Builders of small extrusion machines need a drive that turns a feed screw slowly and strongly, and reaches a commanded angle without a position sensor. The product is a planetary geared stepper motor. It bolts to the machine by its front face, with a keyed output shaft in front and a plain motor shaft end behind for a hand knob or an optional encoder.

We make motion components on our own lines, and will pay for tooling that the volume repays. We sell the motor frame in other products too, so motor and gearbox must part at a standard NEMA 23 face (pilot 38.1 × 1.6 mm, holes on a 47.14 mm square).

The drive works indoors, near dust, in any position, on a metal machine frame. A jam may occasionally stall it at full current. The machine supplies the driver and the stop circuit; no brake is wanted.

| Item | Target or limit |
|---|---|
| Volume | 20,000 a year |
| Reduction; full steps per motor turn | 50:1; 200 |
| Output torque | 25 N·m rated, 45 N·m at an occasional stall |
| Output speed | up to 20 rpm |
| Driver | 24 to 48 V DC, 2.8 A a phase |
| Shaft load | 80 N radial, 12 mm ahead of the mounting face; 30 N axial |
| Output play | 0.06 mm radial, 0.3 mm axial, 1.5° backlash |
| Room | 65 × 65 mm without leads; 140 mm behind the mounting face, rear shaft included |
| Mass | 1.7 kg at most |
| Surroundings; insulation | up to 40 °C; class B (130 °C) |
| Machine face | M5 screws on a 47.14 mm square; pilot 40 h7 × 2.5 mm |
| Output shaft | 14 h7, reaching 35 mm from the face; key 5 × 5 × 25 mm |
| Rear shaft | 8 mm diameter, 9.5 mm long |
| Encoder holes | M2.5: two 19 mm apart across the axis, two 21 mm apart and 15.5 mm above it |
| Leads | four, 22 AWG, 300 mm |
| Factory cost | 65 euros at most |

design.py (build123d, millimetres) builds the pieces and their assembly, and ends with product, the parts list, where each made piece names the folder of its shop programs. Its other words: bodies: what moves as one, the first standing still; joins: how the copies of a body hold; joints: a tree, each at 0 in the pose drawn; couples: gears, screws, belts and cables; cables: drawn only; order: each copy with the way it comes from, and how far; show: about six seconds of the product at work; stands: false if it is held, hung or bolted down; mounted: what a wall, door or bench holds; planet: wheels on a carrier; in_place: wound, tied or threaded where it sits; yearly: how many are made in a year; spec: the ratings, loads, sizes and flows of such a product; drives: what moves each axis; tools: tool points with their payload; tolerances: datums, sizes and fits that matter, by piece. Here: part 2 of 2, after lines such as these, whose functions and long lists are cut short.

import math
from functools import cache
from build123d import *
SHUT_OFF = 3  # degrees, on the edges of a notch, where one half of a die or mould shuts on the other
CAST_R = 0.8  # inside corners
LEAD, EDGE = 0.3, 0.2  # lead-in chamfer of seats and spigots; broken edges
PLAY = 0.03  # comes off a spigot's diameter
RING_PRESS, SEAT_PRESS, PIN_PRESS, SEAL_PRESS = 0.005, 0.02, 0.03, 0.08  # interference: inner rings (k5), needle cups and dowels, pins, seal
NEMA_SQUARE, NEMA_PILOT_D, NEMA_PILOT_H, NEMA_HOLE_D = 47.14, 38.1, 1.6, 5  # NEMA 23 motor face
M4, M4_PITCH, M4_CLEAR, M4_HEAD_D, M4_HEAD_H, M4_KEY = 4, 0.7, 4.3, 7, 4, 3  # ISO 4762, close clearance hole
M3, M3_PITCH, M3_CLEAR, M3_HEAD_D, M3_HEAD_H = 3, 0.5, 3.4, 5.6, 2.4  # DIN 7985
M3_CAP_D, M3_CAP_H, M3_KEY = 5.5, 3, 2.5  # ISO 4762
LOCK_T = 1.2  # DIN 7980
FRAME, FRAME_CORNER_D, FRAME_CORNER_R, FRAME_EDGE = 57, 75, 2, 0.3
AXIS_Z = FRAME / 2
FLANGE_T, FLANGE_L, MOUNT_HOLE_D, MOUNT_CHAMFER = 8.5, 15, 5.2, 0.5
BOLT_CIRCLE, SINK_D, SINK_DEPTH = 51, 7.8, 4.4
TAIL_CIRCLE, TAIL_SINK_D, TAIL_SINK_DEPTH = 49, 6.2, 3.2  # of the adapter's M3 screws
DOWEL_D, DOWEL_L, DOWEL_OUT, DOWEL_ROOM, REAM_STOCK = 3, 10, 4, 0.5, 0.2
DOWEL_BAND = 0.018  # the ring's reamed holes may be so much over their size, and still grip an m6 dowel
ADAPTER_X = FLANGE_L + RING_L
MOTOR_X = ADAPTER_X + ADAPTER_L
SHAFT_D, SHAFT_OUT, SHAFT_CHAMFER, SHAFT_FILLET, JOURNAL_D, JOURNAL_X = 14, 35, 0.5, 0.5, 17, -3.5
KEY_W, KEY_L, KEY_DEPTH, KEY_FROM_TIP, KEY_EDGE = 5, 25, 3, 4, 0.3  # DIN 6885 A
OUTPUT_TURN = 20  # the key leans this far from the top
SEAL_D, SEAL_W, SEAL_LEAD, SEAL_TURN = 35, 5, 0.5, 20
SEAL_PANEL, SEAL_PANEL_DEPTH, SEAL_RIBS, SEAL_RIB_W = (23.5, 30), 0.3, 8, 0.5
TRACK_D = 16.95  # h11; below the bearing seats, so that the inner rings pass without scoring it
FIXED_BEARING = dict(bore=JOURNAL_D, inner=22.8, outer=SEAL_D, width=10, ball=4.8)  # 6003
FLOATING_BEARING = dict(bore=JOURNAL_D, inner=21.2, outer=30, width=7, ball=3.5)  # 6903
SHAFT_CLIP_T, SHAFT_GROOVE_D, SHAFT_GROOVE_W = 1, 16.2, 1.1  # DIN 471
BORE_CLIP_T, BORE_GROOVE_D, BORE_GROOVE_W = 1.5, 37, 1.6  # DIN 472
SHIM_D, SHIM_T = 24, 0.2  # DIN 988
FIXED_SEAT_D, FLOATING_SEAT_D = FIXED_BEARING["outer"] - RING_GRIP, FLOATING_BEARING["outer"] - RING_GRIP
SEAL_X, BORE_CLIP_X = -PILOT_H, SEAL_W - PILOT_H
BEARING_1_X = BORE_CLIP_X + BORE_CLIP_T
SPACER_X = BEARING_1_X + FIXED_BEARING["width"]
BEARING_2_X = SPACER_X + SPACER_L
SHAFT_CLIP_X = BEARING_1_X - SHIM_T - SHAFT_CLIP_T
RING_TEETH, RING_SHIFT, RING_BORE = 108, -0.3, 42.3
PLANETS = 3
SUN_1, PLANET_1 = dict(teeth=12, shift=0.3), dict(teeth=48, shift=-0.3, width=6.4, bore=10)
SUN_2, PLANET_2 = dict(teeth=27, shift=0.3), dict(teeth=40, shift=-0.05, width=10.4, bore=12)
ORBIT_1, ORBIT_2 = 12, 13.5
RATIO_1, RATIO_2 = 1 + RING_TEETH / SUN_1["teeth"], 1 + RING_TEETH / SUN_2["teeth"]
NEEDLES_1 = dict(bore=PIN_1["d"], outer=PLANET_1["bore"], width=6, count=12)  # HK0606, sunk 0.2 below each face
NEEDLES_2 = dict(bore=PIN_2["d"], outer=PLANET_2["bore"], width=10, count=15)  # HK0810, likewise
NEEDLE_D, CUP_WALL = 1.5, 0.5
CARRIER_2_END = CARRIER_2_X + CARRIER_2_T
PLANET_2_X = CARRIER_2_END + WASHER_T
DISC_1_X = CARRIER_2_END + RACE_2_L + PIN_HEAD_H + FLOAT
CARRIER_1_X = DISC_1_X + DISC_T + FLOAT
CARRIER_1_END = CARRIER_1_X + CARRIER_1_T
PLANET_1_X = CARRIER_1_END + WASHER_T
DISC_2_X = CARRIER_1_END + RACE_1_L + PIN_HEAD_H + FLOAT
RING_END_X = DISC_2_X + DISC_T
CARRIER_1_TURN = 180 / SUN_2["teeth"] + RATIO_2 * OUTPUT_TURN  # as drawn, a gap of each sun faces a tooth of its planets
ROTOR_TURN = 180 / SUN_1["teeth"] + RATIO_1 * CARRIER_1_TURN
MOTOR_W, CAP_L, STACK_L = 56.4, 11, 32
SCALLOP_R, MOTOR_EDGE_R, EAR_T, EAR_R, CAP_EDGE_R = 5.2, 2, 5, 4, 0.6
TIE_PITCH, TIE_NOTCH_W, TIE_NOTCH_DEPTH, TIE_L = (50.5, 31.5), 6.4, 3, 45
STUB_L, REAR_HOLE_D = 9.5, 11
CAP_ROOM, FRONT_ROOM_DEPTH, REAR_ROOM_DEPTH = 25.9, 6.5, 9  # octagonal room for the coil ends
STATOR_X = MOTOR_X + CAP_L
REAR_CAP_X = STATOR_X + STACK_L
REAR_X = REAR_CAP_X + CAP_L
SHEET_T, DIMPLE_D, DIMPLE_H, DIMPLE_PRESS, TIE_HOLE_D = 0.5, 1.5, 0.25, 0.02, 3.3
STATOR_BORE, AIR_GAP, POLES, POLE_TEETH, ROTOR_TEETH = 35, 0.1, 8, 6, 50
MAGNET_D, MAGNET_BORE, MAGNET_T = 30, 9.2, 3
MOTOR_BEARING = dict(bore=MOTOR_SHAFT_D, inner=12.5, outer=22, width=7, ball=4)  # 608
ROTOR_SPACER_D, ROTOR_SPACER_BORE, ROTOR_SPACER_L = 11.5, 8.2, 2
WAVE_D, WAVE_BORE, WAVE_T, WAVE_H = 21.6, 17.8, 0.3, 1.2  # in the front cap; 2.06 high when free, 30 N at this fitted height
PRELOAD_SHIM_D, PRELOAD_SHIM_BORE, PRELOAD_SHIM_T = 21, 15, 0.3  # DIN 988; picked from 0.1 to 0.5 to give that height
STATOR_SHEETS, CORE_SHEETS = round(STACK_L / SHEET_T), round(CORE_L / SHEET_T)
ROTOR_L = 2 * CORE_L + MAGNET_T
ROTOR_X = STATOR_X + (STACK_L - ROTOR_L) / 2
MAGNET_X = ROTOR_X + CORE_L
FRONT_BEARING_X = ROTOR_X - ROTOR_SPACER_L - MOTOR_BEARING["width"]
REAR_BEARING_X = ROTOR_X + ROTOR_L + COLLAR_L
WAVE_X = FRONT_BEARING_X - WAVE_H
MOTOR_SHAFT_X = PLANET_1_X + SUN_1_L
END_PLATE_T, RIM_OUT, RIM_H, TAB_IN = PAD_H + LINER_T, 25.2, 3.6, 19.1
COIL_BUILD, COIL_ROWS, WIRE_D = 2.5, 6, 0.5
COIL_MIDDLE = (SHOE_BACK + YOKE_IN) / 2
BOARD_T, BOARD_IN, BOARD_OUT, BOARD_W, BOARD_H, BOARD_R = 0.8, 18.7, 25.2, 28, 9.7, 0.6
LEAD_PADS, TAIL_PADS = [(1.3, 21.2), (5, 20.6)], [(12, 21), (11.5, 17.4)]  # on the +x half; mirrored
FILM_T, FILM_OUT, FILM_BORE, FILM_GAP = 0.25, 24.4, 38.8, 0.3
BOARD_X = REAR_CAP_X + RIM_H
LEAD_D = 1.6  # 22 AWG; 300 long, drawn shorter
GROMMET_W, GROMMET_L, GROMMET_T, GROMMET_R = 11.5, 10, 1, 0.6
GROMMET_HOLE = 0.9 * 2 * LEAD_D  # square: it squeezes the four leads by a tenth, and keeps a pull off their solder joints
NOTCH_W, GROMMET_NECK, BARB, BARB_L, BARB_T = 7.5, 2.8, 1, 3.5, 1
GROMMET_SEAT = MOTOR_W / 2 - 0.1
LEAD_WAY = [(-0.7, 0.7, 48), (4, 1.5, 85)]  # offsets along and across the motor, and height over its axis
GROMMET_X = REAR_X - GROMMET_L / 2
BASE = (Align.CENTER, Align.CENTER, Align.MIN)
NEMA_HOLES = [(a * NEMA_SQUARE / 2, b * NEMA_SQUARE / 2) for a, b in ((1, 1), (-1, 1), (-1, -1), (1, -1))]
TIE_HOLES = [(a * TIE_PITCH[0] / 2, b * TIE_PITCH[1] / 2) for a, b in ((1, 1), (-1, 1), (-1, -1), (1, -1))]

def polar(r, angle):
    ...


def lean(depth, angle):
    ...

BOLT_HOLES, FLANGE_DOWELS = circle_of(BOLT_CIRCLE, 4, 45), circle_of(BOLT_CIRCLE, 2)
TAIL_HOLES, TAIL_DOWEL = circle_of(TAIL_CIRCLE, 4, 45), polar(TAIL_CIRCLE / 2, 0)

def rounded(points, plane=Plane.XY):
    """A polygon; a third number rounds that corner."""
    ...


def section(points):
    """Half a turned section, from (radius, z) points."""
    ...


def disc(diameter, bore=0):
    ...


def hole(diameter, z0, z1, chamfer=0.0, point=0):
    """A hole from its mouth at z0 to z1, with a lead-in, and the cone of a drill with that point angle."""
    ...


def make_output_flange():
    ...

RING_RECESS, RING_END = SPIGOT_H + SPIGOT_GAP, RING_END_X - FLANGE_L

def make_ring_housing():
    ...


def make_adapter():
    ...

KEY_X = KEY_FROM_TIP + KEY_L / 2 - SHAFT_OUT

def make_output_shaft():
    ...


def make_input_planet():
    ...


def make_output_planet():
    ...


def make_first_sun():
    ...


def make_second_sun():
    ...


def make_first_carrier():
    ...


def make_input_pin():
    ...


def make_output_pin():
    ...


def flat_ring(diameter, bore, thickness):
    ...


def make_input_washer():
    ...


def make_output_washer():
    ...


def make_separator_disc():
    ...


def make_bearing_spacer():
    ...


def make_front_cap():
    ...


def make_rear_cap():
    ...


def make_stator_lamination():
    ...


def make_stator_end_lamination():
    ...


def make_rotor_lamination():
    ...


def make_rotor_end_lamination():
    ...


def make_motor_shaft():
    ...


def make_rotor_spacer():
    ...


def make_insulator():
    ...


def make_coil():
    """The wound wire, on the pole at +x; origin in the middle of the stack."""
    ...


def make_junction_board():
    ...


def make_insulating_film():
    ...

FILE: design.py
# ---- Grommet: origin under the middle of its plate, z up, x along the motor
def make_grommet():
    front, rear = REAR_CAP_X - GROMMET_X, REAR_CAP_X + REAR_ROOM_DEPTH - GROMMET_X
    wide, narrow = NOTCH_W / 2, NOTCH_W / 2 - lean(REAR_ROOM_DEPTH, SHUT_OFF)
    with BuildPart() as grommet:
        with BuildSketch():
            RectangleRounded(GROMMET_L, GROMMET_W, GROMMET_R)
        extrude(amount=GROMMET_T)
        fillet(grommet.faces().sort_by(Axis.Z)[-1].edges(), EDGE)
        extrude(rounded([(front, -wide), (rear, -narrow), (rear, narrow), (front, wide)]), amount=-GROMMET_NECK)
        with BuildSketch(Plane.XY.offset(-GROMMET_NECK)):  # a lip behind the cap's wall, each side
            with Locations((rear - BARB_L / 2 - CAST_R, 0)):
                RectangleRounded(BARB_L, NOTCH_W + 2 * BARB, GROMMET_R)
                Rectangle(BARB_L, NOTCH_W - 3 * BARB, mode=Mode.SUBTRACT)
        extrude(amount=-BARB_T)
        with BuildSketch():
            RectangleRounded(GROMMET_HOLE, GROMMET_HOLE, GROMMET_R)
        extrude(amount=2 * GROMMET_NECK, both=True, mode=Mode.SUBTRACT)
    return grommet.part


# ---- Bought parts
def socket_screw(length, d=M4, head_d=M4_HEAD_D, head_h=M4_HEAD_H, key=M4_KEY):
    """ISO 4762."""
    edge = d / 10
    with BuildPart() as screw:
        revolve(section([(0, -length), (d / 2 - edge, -length), (d / 2, edge - length), (d / 2, 0), (head_d / 2, 0),
                         (head_d / 2, head_h - edge), (head_d / 2 - edge, head_h), (0, head_h)]), Axis.Z)
        with BuildSketch(Plane.XY.offset(head_h)):
            RegularPolygon(key / 2, 6, major_radius=False)
        extrude(amount=-0.55 * head_h, mode=Mode.SUBTRACT)
    return screw.part


def make_flange_screw():
    return socket_screw(16)


def make_adapter_screw():
    return socket_screw(8, M3, M3_CAP_D, M3_CAP_H, M3_KEY)


def make_motor_screw():
    return socket_screw(12)


def make_dowel():
    with BuildPart() as dowel:
        Cylinder(DOWEL_D / 2, DOWEL_L, align=BASE)
        chamfer(dowel.edges().filter_by(GeomType.CIRCLE), LEAD)
    return dowel.part


def make_tie_screw(length=TIE_L):
    with BuildPart() as screw:
        revolve(section([(0, -length), (M3 / 2 - 0.35, -length), (M3 / 2, 0.35 - length), (M3 / 2, 0), (M3_HEAD_D / 2, 0),
                         (M3_HEAD_D / 2, M3_HEAD_H, 1.4), (0, M3_HEAD_H)]), Axis.Z)
        with BuildSketch(Plane.XY.offset(M3_HEAD_H)):
            Rectangle(3, 0.7)
            Rectangle(0.7, 3)
        extrude(amount=-1.4, mode=Mode.SUBTRACT)
    return screw.part


def make_spring_washer():
    """DIN 7980 M4, pressed flat."""
    with BuildPart() as washer:
        extrude(disc(M4_HEAD_D, M4_HEAD_D - 2 * LOCK_T), amount=LOCK_T)
        with Locations(Location((M4_HEAD_D / 2, 0, LOCK_T / 2), (30, 0, 0))):
            Box(M4_HEAD_D / 2, 0.25, 4 * LOCK_T, mode=Mode.SUBTRACT)
    return washer.part


def make_key():
    with BuildPart() as key:
        with BuildSketch():
            SlotOverall(KEY_L, KEY_W)
        extrude(amount=KEY_W)
        chamfer(key.faces().filter_by(Axis.Z).edges(), KEY_EDGE)
    return key.part


def make_shaft_seal():
    """Air side on z = 0; a dust lip, and a main lip under its garter spring."""
    r, out, w = TRACK_D / 2, (SEAL_D + SEAL_PRESS) / 2, SEAL_W
    case = [(out - 0.3, 0), (out, 0.3), (out, w - 0.5), (out - 0.4, w), (out - 1.6, w), (out - 1.6, 1.5)]
    lips = [(r + 1.5, 1.5), (r + 1.3, 2.2), (r + 1.5, 2.8), (r + 2.2, 3.2), (r + 2.2, 4), (r + 1.5, 4.6), (r + 1, 4.6), (r, 3.6), (r + 0.8, 1.4), (r, 0.6), (r, 0.3), (r + 1, 0.6), (r + 1.2, 0)]
    with BuildPart() as seal:
        revolve(section(case + lips), Axis.Z)
        with BuildSketch():  # ribbed panel in its face
            add(disc(SEAL_PANEL[1], SEAL_PANEL[0]))
            with PolarLocations(sum(SEAL_PANEL) / 4, SEAL_RIBS):
                Rectangle(SEAL_W, SEAL_RIB_W, mode=Mode.SUBTRACT)
        extrude(amount=SEAL_PANEL_DEPTH, mode=Mode.SUBTRACT)
    return seal.part


def ball_row(bearing, play=0):
    """The section of the ring that the balls sweep."""
    with BuildSketch(Plane.XZ) as row:
        with Locations(((bearing["bore"] + bearing["outer"]) / 4, bearing["width"] / 2)):
            Circle(bearing["ball"] / 2 + play)
    return row.sketch


def inner_ring(bearing):
    with BuildPart() as ring:
        extrude(disc(bearing["inner"], bearing["bore"]), amount=bearing["width"])
        chamfer(ring.edges().filter_by(GeomType.CIRCLE).group_by(SortBy.RADIUS)[0], LEAD)
        revolve(ball_row(bearing, PLAY), Axis.Z, mode=Mode.SUBTRACT)
    return ring.part


def outer_ring(bearing):
    """With its row of balls as one ring, and its two sunk shields"""
    with BuildPart() as ring:
        extrude(disc(bearing["outer"], bearing["inner"] + 0.2), amount=bearing["width"])
        chamfer(ring.edges().filter_by(GeomType.CIRCLE).group_by(SortBy.RADIUS)[-1], LEAD)
        revolve(ball_row(bearing), Axis.Z)
        for face, way in ((0, 1), (bearing["width"], -1)):
            add(hole(bearing["outer"] - 3.5, face, face + way * LEAD), mode=Mode.SUBTRACT)
    return ring.part


def needle_cup(size):
    with BuildPart() as cup:
        Cylinder(size["outer"] / 2, size["width"])
        fillet(cup.edges().filter_by(GeomType.CIRCLE), 0.8 * CUP_WALL)
        Cylinder(size["outer"] / 2 - CUP_WALL, size["width"] - 2 * CUP_WALL, mode=Mode.SUBTRACT)
        Cylinder(size["bore"] / 2 + 0.2 * NEEDLE_D, size["width"], mode=Mode.SUBTRACT)
    return Pos(0, 0, size["width"] / 2) * cup.part


def needle_set(size):
    middle, room = (size["bore"] + NEEDLE_D) / 2, size["width"] - 2 * CUP_WALL
    with BuildPart() as needles:
        Cylinder(middle + 0.25 * NEEDLE_D, room - 0.2)  # the cage
        Cylinder(middle - 0.2 * NEEDLE_D, room, mode=Mode.SUBTRACT)
        with PolarLocations(middle, size["count"]):
            Cylinder(NEEDLE_D / 2 - 0.01, room - 0.4 * NEEDLE_D - 0.6)
    return Pos(0, 0, size["width"] / 2) * needles.part


def make_shaft_circlip(band=2.3, lug=3.8, lug_w=3.4, gap=3.3, eye=1.7):
    inner, across = SHAFT_GROOVE_D / 2, (gap + lug_w) / 2
    with BuildPart() as ring:
        with BuildSketch():
            with Locations((0, 0.2 * band)):
                Circle(inner + 0.8 * band)
            with Locations((-across, -0.6 * inner), (across, -0.6 * inner)):
                Rectangle(lug_w, inner + lug, align=(Align.CENTER, Align.MAX))
            Circle(inner + lug, mode=Mode.INTERSECT)
            Circle(inner, mode=Mode.SUBTRACT)
            Rectangle(gap, inner + 2 * lug, align=(Align.CENTER, Align.MAX), mode=Mode.SUBTRACT)
            down = math.sqrt((inner + lug - eye) ** 2 - across**2)
            with Locations((-across, -down), (across, -down)):
                Circle(eye / 2, mode=Mode.SUBTRACT)
        extrude(amount=SHAFT_CLIP_T)
    return ring.part


def make_bore_circlip(band=3.4, lug=5.4, gap=6.8, eye=2.5):
    outer = BORE_GROOVE_D / 2
    reach, across = outer - lug + eye, gap / 2 + eye
    turn = math.asin(across / reach)
    with BuildPart() as ring:
        with BuildSketch():
            Circle(outer + band)
            with Locations((0, -0.2 * band)):
                Circle(outer - 0.8 * band, mode=Mode.SUBTRACT)
            with Locations(Rot(0, 0, math.degrees(turn))), Locations((-gap / 4, -outer)):
                Rectangle(2 * eye + gap / 2, 2 * lug)
            mirror(about=Plane.YZ)
            Circle(outer, mode=Mode.INTERSECT)
            Rectangle(gap, 2 * outer, align=(Align.CENTER, Align.MAX), mode=Mode.SUBTRACT)
            with Locations(*[(side * across, -reach * math.cos(turn)) for side in (-1, 1)]):
                Circle(eye / 2, mode=Mode.SUBTRACT)
        extrude(amount=BORE_CLIP_T)
    return ring.part


def make_shim():
    return flat_ring(SHIM_D, JOURNAL_D + 2 * PLAY, SHIM_T)


def make_preload_shim():
    return flat_ring(PRELOAD_SHIM_D, PRELOAD_SHIM_BORE, PRELOAD_SHIM_T)


def make_magnet():
    with BuildPart() as magnet:
        extrude(disc(MAGNET_D, MAGNET_BORE), amount=MAGNET_T)
        chamfer(magnet.edges().filter_by(GeomType.CIRCLE), EDGE)
    return magnet.part


def make_wave_washer():
    """Three waves, at its fitted height."""
    wave = (WAVE_H - WAVE_T) / 2
    rims = [Edge.make_spline([(*polar(d / 2, a), wave + polar(wave, 3 * a)[0]) for a in range(0, 360, 10)], periodic=True) for d in (WAVE_BORE, WAVE_D)]
    with BuildPart() as washer:
        extrude(Face.make_surface_from_curves(*rims), amount=WAVE_T, dir=(0, 0, 1))
    return washer.part


# ---- Places
def at(x, turn=0, off=(0, 0), flip=False):
    """On the product's axis at x, or off it; flip turns the piece's +z to the front."""
    return Location(Plane((x, off[0], AXIS_Z + off[1]), x_dir=(0, 1, 0), z_dir=(1, 0, 0))) * Rot(0, 0, turn) * Rot(0, 180 * flip, 0)


def point(x, off=(0, 0)):
    return [x, off[0], AXIS_Z + off[1]]


def rolled(angle, gear):
    """How far a planet has turned, when it has rolled in the ring to that angle."""
    return angle * (1 - RING_TEETH / gear["teeth"])


STAGE_1 = [(polar(ORBIT_1, a), rolled(a, PLANET_1)) for a in [CARRIER_1_TURN + 360 * k / PLANETS for k in range(PLANETS)]]
STAGE_2 = [(polar(ORBIT_2, a), rolled(a, PLANET_2)) for a in [OUTPUT_TURN + 360 * k / PLANETS for k in range(PLANETS)]]
NEEDLES_1_X = PLANET_1_X + (PLANET_1["width"] - NEEDLES_1["width"]) / 2
NEEDLES_2_X = PLANET_2_X + (PLANET_2["width"] - NEEDLES_2["width"]) / 2

if __name__ == "__main__":
    motor_inner, motor_outer = inner_ring(MOTOR_BEARING), outer_ring(MOTOR_BEARING)
    planet_1, washer_1, pin_1, cup_1, needles_1 = make_input_planet(), make_input_washer(), make_input_pin(), needle_cup(NEEDLES_1), needle_set(NEEDLES_1)
    planet_2, washer_2, pin_2, cup_2, needles_2 = make_output_planet(), make_output_washer(), make_output_pin(), needle_cup(NEEDLES_2), needle_set(NEEDLES_2)
    stator_sheet, rotor_sheet, rotor_end_sheet = make_stator_lamination(), make_rotor_lamination(), make_rotor_end_lamination()
    separator, insulator, coil, dowel, spring_washer = make_separator_disc(), make_insulator(), make_coil(), make_dowel(), make_spring_washer()
    flange_screw, adapter_screw, motor_screw, tie_screw = make_flange_screw(), make_adapter_screw(), make_motor_screw(), make_tie_screw()
    assembly = Compound(children=[
        at(0) * make_output_flange(),  # Output flange-1
        at(FLANGE_L) * make_ring_housing(),  # Ring housing-1
        at(ADAPTER_X) * make_adapter(),  # Adapter-1
        *[at(SINK_DEPTH, off=p, flip=True) * flange_screw for p in BOLT_HOLES],  # Flange screw
        *[at(MOTOR_X - TAIL_SINK_DEPTH, off=p) * adapter_screw for p in TAIL_HOLES],  # Adapter screw
        *[at(FLANGE_L - DOWEL_OUT, off=p) * dowel for p in FLANGE_DOWELS],  # Dowel
        at(RING_END_X + DOWEL_OUT, off=TAIL_DOWEL, flip=True) * dowel,  # Dowel-3
        at(0, OUTPUT_TURN) * make_output_shaft(),  # Output shaft-1
        Pos(KEY_X, 0, AXIS_Z) * Rot(OUTPUT_TURN, 0, 0) * Pos(0, 0, SHAFT_D / 2 - KEY_DEPTH) * make_key(),  # Key-1
        at(SEAL_X, SEAL_TURN) * make_shaft_seal(),  # Shaft seal-1
        at(SHAFT_CLIP_X) * make_shaft_circlip(),  # Shaft circlip-1
        at(BEARING_1_X - SHIM_T) * make_shim(),  # Shim-1
        at(BEARING_1_X) * inner_ring(FIXED_BEARING),  # Front output bearing inner ring-1
        at(BEARING_1_X) * outer_ring(FIXED_BEARING),  # Front output bearing outer ring-1
        at(BEARING_2_X) * inner_ring(FLOATING_BEARING),  # Output bearing inner ring-1
        at(BEARING_2_X) * outer_ring(FLOATING_BEARING),  # Output bearing outer ring-1
        at(BORE_CLIP_X, 180) * make_bore_circlip(),  # Bore circlip-1
        at(SPACER_X) * make_bearing_spacer(),  # Bearing spacer-1
        *[at(CARRIER_2_END, off=p) * pin_2 for p, _ in STAGE_2],  # Output pin
        *[at(x, off=p) * washer_2 for x in (CARRIER_2_END, PLANET_2_X + PLANET_2["width"]) for p, _ in STAGE_2],  # Output thrust washer
        *[at(PLANET_2_X, turn, p) * planet_2 for p, turn in STAGE_2],  # Output planet
        *[at(NEEDLES_2_X, off=p) * cup_2 for p, _ in STAGE_2],  # Output needle cup
        *[at(NEEDLES_2_X, off=p) * needles_2 for p, _ in STAGE_2],  # Output needle set
        *[at(x) * separator for x in (DISC_1_X, DISC_2_X)],  # Separator disc
        at(PLANET_2_X, CARRIER_1_TURN) * make_second_sun(),  # Second sun-1
        at(CARRIER_1_X, CARRIER_1_TURN) * make_first_carrier(),  # First carrier-1
        *[at(CARRIER_1_END, off=p) * pin_1 for p, _ in STAGE_1],  # Input pin
        *[at(x, off=p) * washer_1 for x in (CARRIER_1_END, PLANET_1_X + PLANET_1["width"]) for p, _ in STAGE_1],  # Input thrust washer
        *[at(PLANET_1_X, turn, p) * planet_1 for p, turn in STAGE_1],  # Input planet
        *[at(NEEDLES_1_X, off=p) * cup_1 for p, _ in STAGE_1],  # Input needle cup
        *[at(NEEDLES_1_X, off=p) * needles_1 for p, _ in STAGE_1],  # Input needle set
        at(PLANET_1_X, ROTOR_TURN) * make_first_sun(),  # First sun-1
        at(MOTOR_SHAFT_X) * make_motor_shaft(),  # Motor shaft-1
        *[at(MAGNET_X - k * SHEET_T, flip=True) * rotor_sheet for k in range(CORE_SHEETS - 1)],  # Rotor lamination
        *[at(MAGNET_X + MAGNET_T + k * SHEET_T) * rotor_sheet for k in range(CORE_SHEETS - 1)],  # Rotor lamination
        at(ROTOR_X + SHEET_T, flip=True) * rotor_end_sheet,  # Rotor end lamination-1
        at(ROTOR_X + ROTOR_L - SHEET_T) * rotor_end_sheet,  # Rotor end lamination-2
        at(MAGNET_X) * make_magnet(),  # Magnet-1
        at(ROTOR_X - ROTOR_SPACER_L) * make_rotor_spacer(),  # Rotor spacer-1
        *[at(x) * motor_inner for x in (FRONT_BEARING_X, REAR_BEARING_X)],  # Motor bearing inner ring
        *[at(x) * motor_outer for x in (FRONT_BEARING_X, REAR_BEARING_X)],  # Motor bearing outer ring
        at(WAVE_X) * make_wave_washer(),  # Wave washer-1
        at(WAVE_X - PRELOAD_SHIM_T) * make_preload_shim(),  # Preload shim-1
        at(STATOR_X, 180, flip=True) * make_front_cap(),  # Front cap-1
        *[at(STATOR_X + k * SHEET_T) * stator_sheet for k in range(STATOR_SHEETS - 1)],  # Stator lamination
        at(REAR_CAP_X - SHEET_T) * make_stator_end_lamination(),  # Stator end lamination-1
        at(STATOR_X, flip=True) * insulator,  # Insulator-1
        at(REAR_CAP_X) * insulator,  # Insulator-2
        *[at(STATOR_X + STACK_L / 2, 360 * k / POLES) * coil for k in range(POLES)],  # Coil
        at(BOARD_X) * make_junction_board(),  # Junction board-1
        at(REAR_CAP_X + REAR_ROOM_DEPTH - FILM_T) * make_insulating_film(),  # Insulating film-1
        at(REAR_CAP_X) * make_rear_cap(),  # Rear cap-1
        Pos(GROMMET_X, 0, AXIS_Z + GROMMET_SEAT) * make_grommet(),  # Grommet-1
        *[at(MOTOR_X + TIE_NOTCH_DEPTH, off=p, flip=True) * tie_screw for p in TIE_HOLES],  # Tie screw
        *[at(MOTOR_X + EAR_T, 180, p) * spring_washer for p in NEMA_HOLES],  # Spring washer
        *[at(MOTOR_X + EAR_T + LOCK_T, off=p) * motor_screw for p in NEMA_HOLES],  # Motor screw
    ])


def copies(name, first, last=None):
    """The names of copies 1 to first, or first to last."""
    return [f"{name}-{k}" for k in (range(first, last + 1) if last else range(1, first + 1))]


def made(folder, material, finish):
    return {"folder": folder, "material": material, "finish": finish}


def bought(name, material, finish, grams, **more):
    return {"bought": name, "material": material, "finish": finish, "grams": grams, **more}


def put(names, way, travel):
    """A step of the assembly: they come along the axis, from the rear (1) or from the front (-1)."""
    return {"put": [names] if isinstance(names, str) else names, "from": [way, 0, 0], "travel": travel}


def one_by_one(names, way, travel):
    return [put(name, way, travel) for name in names]


def hinge(name, on, x, off=(0, 0)):
    return {"name": name, "type": "hinge", "on": on, "moves": name, "at": point(x, off), "axis": [1, 0, 0]}


def lead(colour, side, row):
    """From its pad on the board through the grommet, and up."""
    x, y = GROMMET_X + (row - 0.5) * LEAD_D, side * LEAD_D / 2
    pad, up = LEAD_PADS[row], [0, 0, 1]
    start = [BOARD_X + BOARD_T + LEAD_D / 2, side * pad[0], AXIS_Z + pad[1]]
    way = [0.33, -side * 0.93, 0.1] if row else up
    above = [(0, 0, GROMMET_SEAT - GROMMET_NECK + 0.3), (0, 0, GROMMET_SEAT + GROMMET_T), *LEAD_WAY]
    return {"d": LEAD_D, "finish": colour + " plastic", "through": [["frame", start, way], *[["frame", [x + dx, y + dy, AXIS_Z + z], up] for dx, dy, z in above]]}


def magnet_wire(*stations):
    """Through (x, radius, angle) round the stator."""
    places = [point(x, polar(r, angle)) for x, r, angle in stations]
    ways = [[q - p for p, q in zip(places[max(k - 1, 0)], places[min(k + 1, len(places) - 1)])] for k in range(len(places))]
    return {"d": WIRE_D, "finish": "copper", "through": [["frame", place, way] for place, way in zip(places, ways)]}


COIL_END = END_PLATE_T + COIL_BUILD + WIRE_D / 2


def crossover(start, r):
    """Over the front end of the coil between, to the next coil of the same phase."""
    low, high = STATOR_X - COIL_END, STATOR_X - COIL_END - 3 * WIRE_D
    return magnet_wire((low, r, start + 5), *[(high, r, start + a) for a in (25, 45, 65)], (low, r, start + 85))


def tail(coil_angle, side, row, r):
    """From the rear end of a phase's first or last coil to its pad."""
    x, y = TAIL_PADS[row]
    end, top = math.degrees(math.atan2(y, side * x)), BOARD_X + BOARD_T + WIRE_D / 2
    steps = max(2, round(abs(end - coil_angle) / 20))
    between = [(top + WIRE_D / 2, r, coil_angle + (end - coil_angle) * k / steps) for k in range(1, steps)]
    return magnet_wire((REAR_CAP_X + COIL_END, r, coil_angle), *between, (top, math.hypot(x, y), end))


CAST, GEAR_STEEL, PIN_STEEL, SHEET_STEEL = "aluminium A380", "case-hardening steel 16MnCr5", "bearing steel 100Cr6", "electrical steel M400-50A"
STATOR = [*copies("Stator lamination", STATOR_SHEETS - 1), "Stator end lamination-1"]
FRONT_CORE = [*copies("Rotor lamination", CORE_SHEETS - 1), "Rotor end lamination-1"]
REAR_CORE = [*copies("Rotor lamination", CORE_SHEETS, 2 * CORE_SHEETS - 2), "Rotor end lamination-2"]
OUTPUT_INNER_RINGS = ["Front output bearing inner ring-1", "Output bearing inner ring-1"]
EACH = range(1, PLANETS + 1)
STAGES = (("Input", "first carrier", STAGE_1, PLANET_1_X, PLANET_1), ("Output", "output", STAGE_2, PLANET_2_X, PLANET_2))


def planet_steps(stage, travel=20):
    """Each planet takes its needle bearing and goes on its pin between two washers; then the pin is pressed into the carrier."""
    steps = []
    for k in EACH:
        wheel = [{"put": [f"{stage} planet-{k}"]}, put([f"{stage} needle cup-{k}", f"{stage} needle set-{k}"], 1, travel)]
        threaded = one_by_one([f"{stage} thrust washer-{k + PLANETS}", f"@{stage} planet {k}", f"{stage} thrust washer-{k}"], -1, travel)
        steps += [
            {"group": f"{stage} pin {k}", "steps": [{"put": [f"{stage} pin-{k}"]}, {"group": f"{stage} planet {k}", "steps": wheel}, *threaded]},
            put(f"@{stage} pin {k}", 1, travel)]
    return steps


def bearing(name, k=1):
    return [f"{name} bearing inner ring-{k}", f"{name} bearing outer ring-{k}"]


product = {
    "name": "NEMA 23 dual-shaft stepper motor with 50:1 planetary gearbox",
    "yearly": 20000,
    "pieces": {
        "Output flange": made("output_flange", CAST, "aluminium"),
        "Ring housing": made("ring_housing", "alloy steel 42CrMo4", "#3a3a3c paint"),
        "Adapter": made("adapter", CAST, "aluminium"),
        "Output shaft": made("output_shaft", "alloy steel 42CrMo4", "ground steel"),
        "First carrier": made("first_carrier", "steel C45", "steel"),
        "First sun": made("first_sun", GEAR_STEEL, "steel"),
        "Second sun": made("second_sun", GEAR_STEEL, "steel"),
        "Input planet": made("input_planet", GEAR_STEEL, "steel"),
        "Output planet": made("output_planet", GEAR_STEEL, "steel"),
        "Input pin": made("input_pin", PIN_STEEL, "ground steel"),
        "Output pin": made("output_pin", PIN_STEEL, "ground steel"),
        "Input thrust washer": made("input_washer", "spring steel", "steel"),
        "Output thrust washer": made("output_washer", "spring steel", "steel"),
        "Separator disc": made("separator_disc", "spring steel", "steel"),
        "Bearing spacer": made("bearing_spacer", "mild steel S235", "steel"),
        "Front cap": made("front_cap", CAST, "aluminium"),
        "Rear cap": made("rear_cap", CAST, "aluminium"),
        "Stator lamination": made("stator_lamination", SHEET_STEEL, "#3a3a3c paint"),
        "Stator end lamination": made("stator_end_lamination", SHEET_STEEL, "#3a3a3c paint"),
        "Rotor lamination": made("rotor_lamination", SHEET_STEEL, "steel"),
        "Rotor end lamination": made("rotor_end_lamination", SHEET_STEEL, "steel"),
        "Motor shaft": made("motor_shaft", "stainless steel 303", "stainless steel"),
        "Rotor spacer": made("rotor_spacer", "PA6-GF30", "black plastic"),
        "Insulator": made("insulator", "PA6-GF30", "white plastic"),  # good for the 130 C of class B
        "Junction board": made("junction_board", "FR4", "green plastic"),
        "Insulating film": made("insulating_film", "PET", "white plastic"),
        "Grommet": made("grommet", "rubber NBR", "black rubber"),
        "Coil": bought("enamelled copper wire 0.5, class B, 30 turns wound on the pole, 2.8 A", "copper", "copper", 4.8),  # only the wire is bought, and the turns are one body
        "Magnet": bought("ring magnet 30 x 9.2 x 3, magnetised along, neodymium N38SH", "neodymium magnet", "nickel", 14.4),  # it gets its field in the closed motor
        "Motor bearing inner ring": {"bought": "BEARING 608"},  # with rubber seals, which keep the grease out of the motor
        "Motor bearing outer ring": {"bought": "BEARING 608"},
        "Front output bearing inner ring": {"bought": "BEARING 6003"},
        "Front output bearing outer ring": {"bought": "BEARING 6003"},
        "Output bearing inner ring": {"bought": "BEARING 6903"},
        "Output bearing outer ring": {"bought": "BEARING 6903"},
        "Input needle cup": bought("drawn cup needle bearing HK0606, 6 x 10 x 6", "case-hardened sheet steel", "bright steel", 0.85),
        "Input needle set": bought("drawn cup needle bearing HK0606, 6 x 10 x 6", "bearing steel 100Cr6 needles in a steel cage", "bright steel", 0.65),
        "Output needle cup": bought("drawn cup needle bearing HK0810, 8 x 12 x 10", "case-hardened sheet steel", "bright steel", 1.65),
        "Output needle set": bought("drawn cup needle bearing HK0810, 8 x 12 x 10", "bearing steel 100Cr6 needles in a steel cage", "bright steel", 1.35),
        "Dowel": {"bought": "ISO2338 3x10"},
        "Shaft seal": bought("rotary shaft seal 17 x 35 x 5, type AS, nbr", "rubber", "black rubber", 7),
        "Shaft circlip": bought("shaft circlip DIN 471 17 x 1, groove 16.2 x 1.1", "spring steel", "blackened spring steel", 0.83, flexible=True),
        "Bore circlip": bought("bore circlip DIN 472 35 x 1.5, groove 37 x 1.6", "spring steel", "blackened spring steel", 3.28, flexible=True),
        "Shim": bought("shim ring 17 x 24 x 0.2, steel, DIN 988", "steel strip, cold rolled", "steel", 0.35),
        "Wave washer": bought("wave spring washer for bearing 608, 21.6 x 17.8 x 0.3, 30 N", "spring steel", "bright steel", 0.28, flexible=True),
        "Preload shim": bought("shim ring 15 x 21 x 0.3, steel, DIN 988", "steel strip, cold rolled", "steel", 0.4),
        "Key": bought("parallel key DIN6885 A 5 x 5 x 25, steel C45", "steel C45", "blackened steel", 4.7),
        "Spring washer": bought("spring lock washer M4, DIN 7980, square section, 4.1 x 7 x 1.2", "spring steel", "blackened steel", 0.19),
        # Flange, adapter and tie screws go in with thread locker, which is no piece here
        "Flange screw": {"bought": "ISO4762 M4x16", "finish": "blackened steel"},
        "Adapter screw": {"bought": "ISO4762 M3x8", "finish": "blackened steel"},
        "Motor screw": {"bought": "ISO4762 M4x12", "finish": "blackened steel"},
        "Tie screw": bought("pan head machine screw M3 x 45, cross recess, DIN 7985", "steel", "zinc steel", 2.6,
                            threads=[{"male": True, "d": M3, "pitch": M3_PITCH, "from": [0, 0, 0], "to": [0, 0, -TIE_L]}]),
    },

    # The two separator discs are free to turn, and the needle sets run at about half their planets' speed; here each goes with one body
    "bodies": {
        "frame": [],
        "output": ["Output shaft-1", "Key-1", "Shaft circlip-1", "Shim-1", "Bearing spacer-1", *OUTPUT_INNER_RINGS,
                   *copies("Output pin", PLANETS), *copies("Output needle set", PLANETS), *copies("Output thrust washer", 2 * PLANETS)],
        "first carrier": ["First carrier-1", "Second sun-1", *copies("Input pin", PLANETS), *copies("Input needle set", PLANETS), *copies("Input thrust washer", 2 * PLANETS)],
        "rotor": ["Motor shaft-1", "First sun-1", "Magnet-1", *FRONT_CORE, *REAR_CORE, "Rotor spacer-1", *copies("Motor bearing inner ring", 2)],
        **{f"{stage.lower()} planet {k}": [f"{stage} planet-{k}", f"{stage} needle cup-{k}"] for stage, *_ in STAGES for k in EACH},
    },
    "joins": [
        *[[a, b, "press"] for stack in (STATOR, FRONT_CORE, REAR_CORE) for a, b in zip(stack, stack[1:])],  # interlocked by their dimples, whose pegs are 0.02 tight; the punch forms peg and recess to one size
        *[[sheet, "Motor shaft-1", "press"] for sheet in FRONT_CORE + REAR_CORE],
        *[["Magnet-1", core[0], "glue"] for core in (FRONT_CORE, REAR_CORE)],
        *[[ring, "Motor shaft-1", "press"] for ring in copies("Motor bearing inner ring", 2)],
        *[[ring, "Output shaft-1", "press"] for ring in OUTPUT_INNER_RINGS],
        *[[dowel, "Ring housing-1", "press"] for dowel in copies("Dowel", 3)],
        *[[pin, "Output shaft-1", "press"] for pin in copies("Output pin", PLANETS)],
        *[[pin, "First carrier-1", "press"] for pin in copies("Input pin", PLANETS)],
        *[[f"{stage} needle cup-{k}", f"{stage} planet-{k}", "press"] for stage, *_ in STAGES for k in EACH],
        ["First sun-1", "Motor shaft-1", "press"],
        ["Second sun-1", "First carrier-1", "press"],
        ["Key-1", "Output shaft-1", "press"],
        ["Shaft seal-1", "Output flange-1", "press"],
        ["Junction board-1", "Insulator-2", "glue"],  # on the rim, located by two pegs
        ["Insulating film-1", "Rear cap-1", "glue"],  # self-adhesive
    ],
    "joints": [
        hinge("output", "frame", SPACER_X),
        hinge("first carrier", "frame", CARRIER_1_X),
        hinge("rotor", "frame", MAGNET_X),
        *[hinge(f"{stage.lower()} planet {k}", carrier, x + gear["width"] / 2, places[k - 1][0]) for stage, carrier, places, x, gear in STAGES for k in EACH],
    ],
    "couples": [
        *[{"follows": f"output planet {k}", "drive": "output", "ratio": -RING_TEETH / PLANET_2["teeth"], "between": [f"Output planet-{k}", "Ring housing-1"], "planet": True} for k in EACH],
        {"follows": "first carrier", "drive": "output", "ratio": RATIO_2, "between": ["Second sun-1", "Output planet-1"], "planet": True},
        *[{"follows": f"input planet {k}", "drive": "first carrier", "ratio": -RING_TEETH / PLANET_1["teeth"], "between": [f"Input planet-{k}", "Ring housing-1"], "planet": True} for k in EACH],
        {"follows": "rotor", "drive": "first carrier", "ratio": RATIO_1, "between": ["First sun-1", "Input planet-1"], "planet": True},
    ],
    # 1.02 N m x 50 x 0.88 = 45 N m at stall; the gears are rated for 25. 1000 rpm at the motor is 120 degrees a second.
    "drives": [{"joint": "output", "by": ["Stator lamination-16", "Rotor lamination-10"], "rated": 25, "peak": 45, "speed": 120, "brake": False}],
    "tools": [{"on": "Output shaft-1", "at": point(-12), "payload_kg": 8}],  # the rated radial load of 80 N, as a hung mass
    # Phase A: black lead, board, coils 2, 4, 6 and 8, board, green lead. Phase B: red lead, board, coils 5, 3, 1 and 7, board, blue lead.
    # Both phases at 2.8 A lose 15 W, so the rating holds with the flange bolted to a metal frame; free in the air, the driver halves the current at rest.
    # The coils of a phase are wound in alternate senses. The driver limits the current and carries the fuse. There is no brake, encoder, sensor or fan.
    "cables": [
        lead("black", 1, 1), lead("green", 1, 0), lead("red", -1, 1), lead("blue", -1, 0),
        *[crossover(start, COIL_MIDDLE + 0.8) for start in (45, 135, 225)],
        *[crossover(start, COIL_MIDDLE - 0.8) for start in (-90, 0, 90)],
        tail(38, 1, 1, 21), tail(-45, 1, 0, 23), tail(180, -1, 1, 21), tail(270, -1, 0, 23),
    ],
    "order": [
        {"put": ["Output flange-1"]},
        {"group": "output shaft", "steps": [
            {"put": ["Output shaft-1"]}, *planet_steps("Output"), put(bearing("Output"), -1, 65), put("Bearing spacer-1", -1, 60)]},
        put("@output shaft", 1, 65),  # the flange is at 80 C for this step and the next, so that no press goes through the balls
        put(bearing("Front output"), -1, 55),  # a sleeve presses on its inner ring
        *one_by_one(["Bore circlip-1", "Shim-1", "Shaft circlip-1", "Shaft seal-1"], -1, 45),
        {"group": "ring", "steps": [{"put": ["Ring housing-1"]}, put(copies("Dowel", 2), -1, 10), put("Dowel-3", 1, 10)]},
        put("@ring", 1, 35),
        put(copies("Flange screw", 4), -1, 25),
        put("Separator disc-1", 1, 20),
        {"group": "first carrier", "steps": [{"put": ["First carrier-1"]}, put("Second sun-1", -1, 10), *planet_steps("Input")]},
        put("@first carrier", 1, 35),
        # The gears get their synthetic grease here; it is no piece
        *one_by_one(["Separator disc-2", "Adapter-1"], 1, 10),
        put(copies("Adapter screw", 4), 1, 20),
        {"group": "motor", "steps": [
            # Stator and cores leave the die as interlocked stacks; here they are laid sheet by sheet
            {"put": [STATOR[0]]}, *one_by_one(STATOR[1:], 1, 3),
            put("Insulator-1", -1, 20), put("Insulator-2", 1, 20),
            {"put": copies("Coil", POLES), "in_place": "wound"},  # and varnished; the varnish is no piece
            put("Junction board-1", 1, 5),
            {"group": "front cap", "steps": [{"put": ["Front cap-1"]}, *one_by_one(["Preload shim-1", "Wave washer-1"], 1, 15)]},
            put("@front cap", -1, 15),
            {"group": "rotor", "steps": [
                {"put": ["Motor shaft-1"]},
                {"group": "front core", "steps": [{"put": [FRONT_CORE[0]]}, *one_by_one(FRONT_CORE[1:], -1, 3)]},
                {"group": "rear core", "steps": [{"put": [REAR_CORE[0]]}, *one_by_one(REAR_CORE[1:], 1, 3)]},
                *one_by_one(["@rear core", "Magnet-1", "@front core"], -1, 50),  # the rotor is ground now, on its journals
                put("First sun-1", -1, 15),  # with the bare rear stub on the anvil; spacer and front bearing pass over its teeth
                put("Rotor spacer-1", -1, 35), put(bearing("Motor", 1), -1, 35), put(bearing("Motor", 2), 1, 25)]},
            put("@rotor", 1, 70),
            # The grommet is on the soldered leads by now, and the cap's notch slides over it; here it comes with the cap
            {"group": "rear cap", "steps": [{"put": ["Rear cap-1"]}, *one_by_one(["Insulating film-1", "Grommet-1"], -1, 15)]},
            put("@rear cap", 1, 25),
            put(copies("Tie screw", 4), -1, 50)]},
        put("@motor", 1, 25),
        put(copies("Spring washer", 4), 1, 60),
        put(copies("Motor screw", 4), 1, 65),
        {"put": ["Key-1"], "from": [0, *polar(1, 90 + OUTPUT_TURN)], "travel": 10},
    ],
    "tolerances": {"Output flange": {"features": [  # the seats of seal and bearings are K7, and their sizes the middle of that band
        {"at": [0, 0, x + width / 2], "d": d, "size": "JS7"} for x, width, d in (
            (SEAL_X, SEAL_W, FIXED_SEAT_D), (BEARING_1_X, FIXED_BEARING["width"], FIXED_SEAT_D), (BEARING_2_X, FLOATING_BEARING["width"], FLOATING_SEAT_D))]},
        "Ring housing": {"features": [
            {"at": [*place, z], "d": DOWEL_D - SEAT_PRESS, "size": [0, DOWEL_BAND]}
            for places, z in ((FLANGE_DOWELS, DOWEL_D), ([TAIL_DOWEL], RING_END - DOWEL_D)) for place in places]}},
    "show": [{"move": {"output": 360}, "seconds": 3.5, "steady": True}, {"move": {"output": 180}, "seconds": 2.5}],
    "stands": False,
    "mounted": ["Output flange-1"],
    "spec": {
        "size": [REAR_X + STUB_L + SHAFT_OUT, FRAME, None],
        "grams": 1500,
        "mates": [["Output flange-1", f"holes {NEMA_SQUARE}"]],  # the NEMA 23 hole square, round a larger pilot
        "loads": [
            {"on": "Output shaft-1", "newtons": 80, "way": [0, 0, -1], "at": point(-12)},
            {"on": "Output shaft-1", "newtons": 30, "way": [1, 0, 0], "at": point(-SHAFT_OUT)},
            {"joint": "output", "newton_metres": 25}],
    },
}
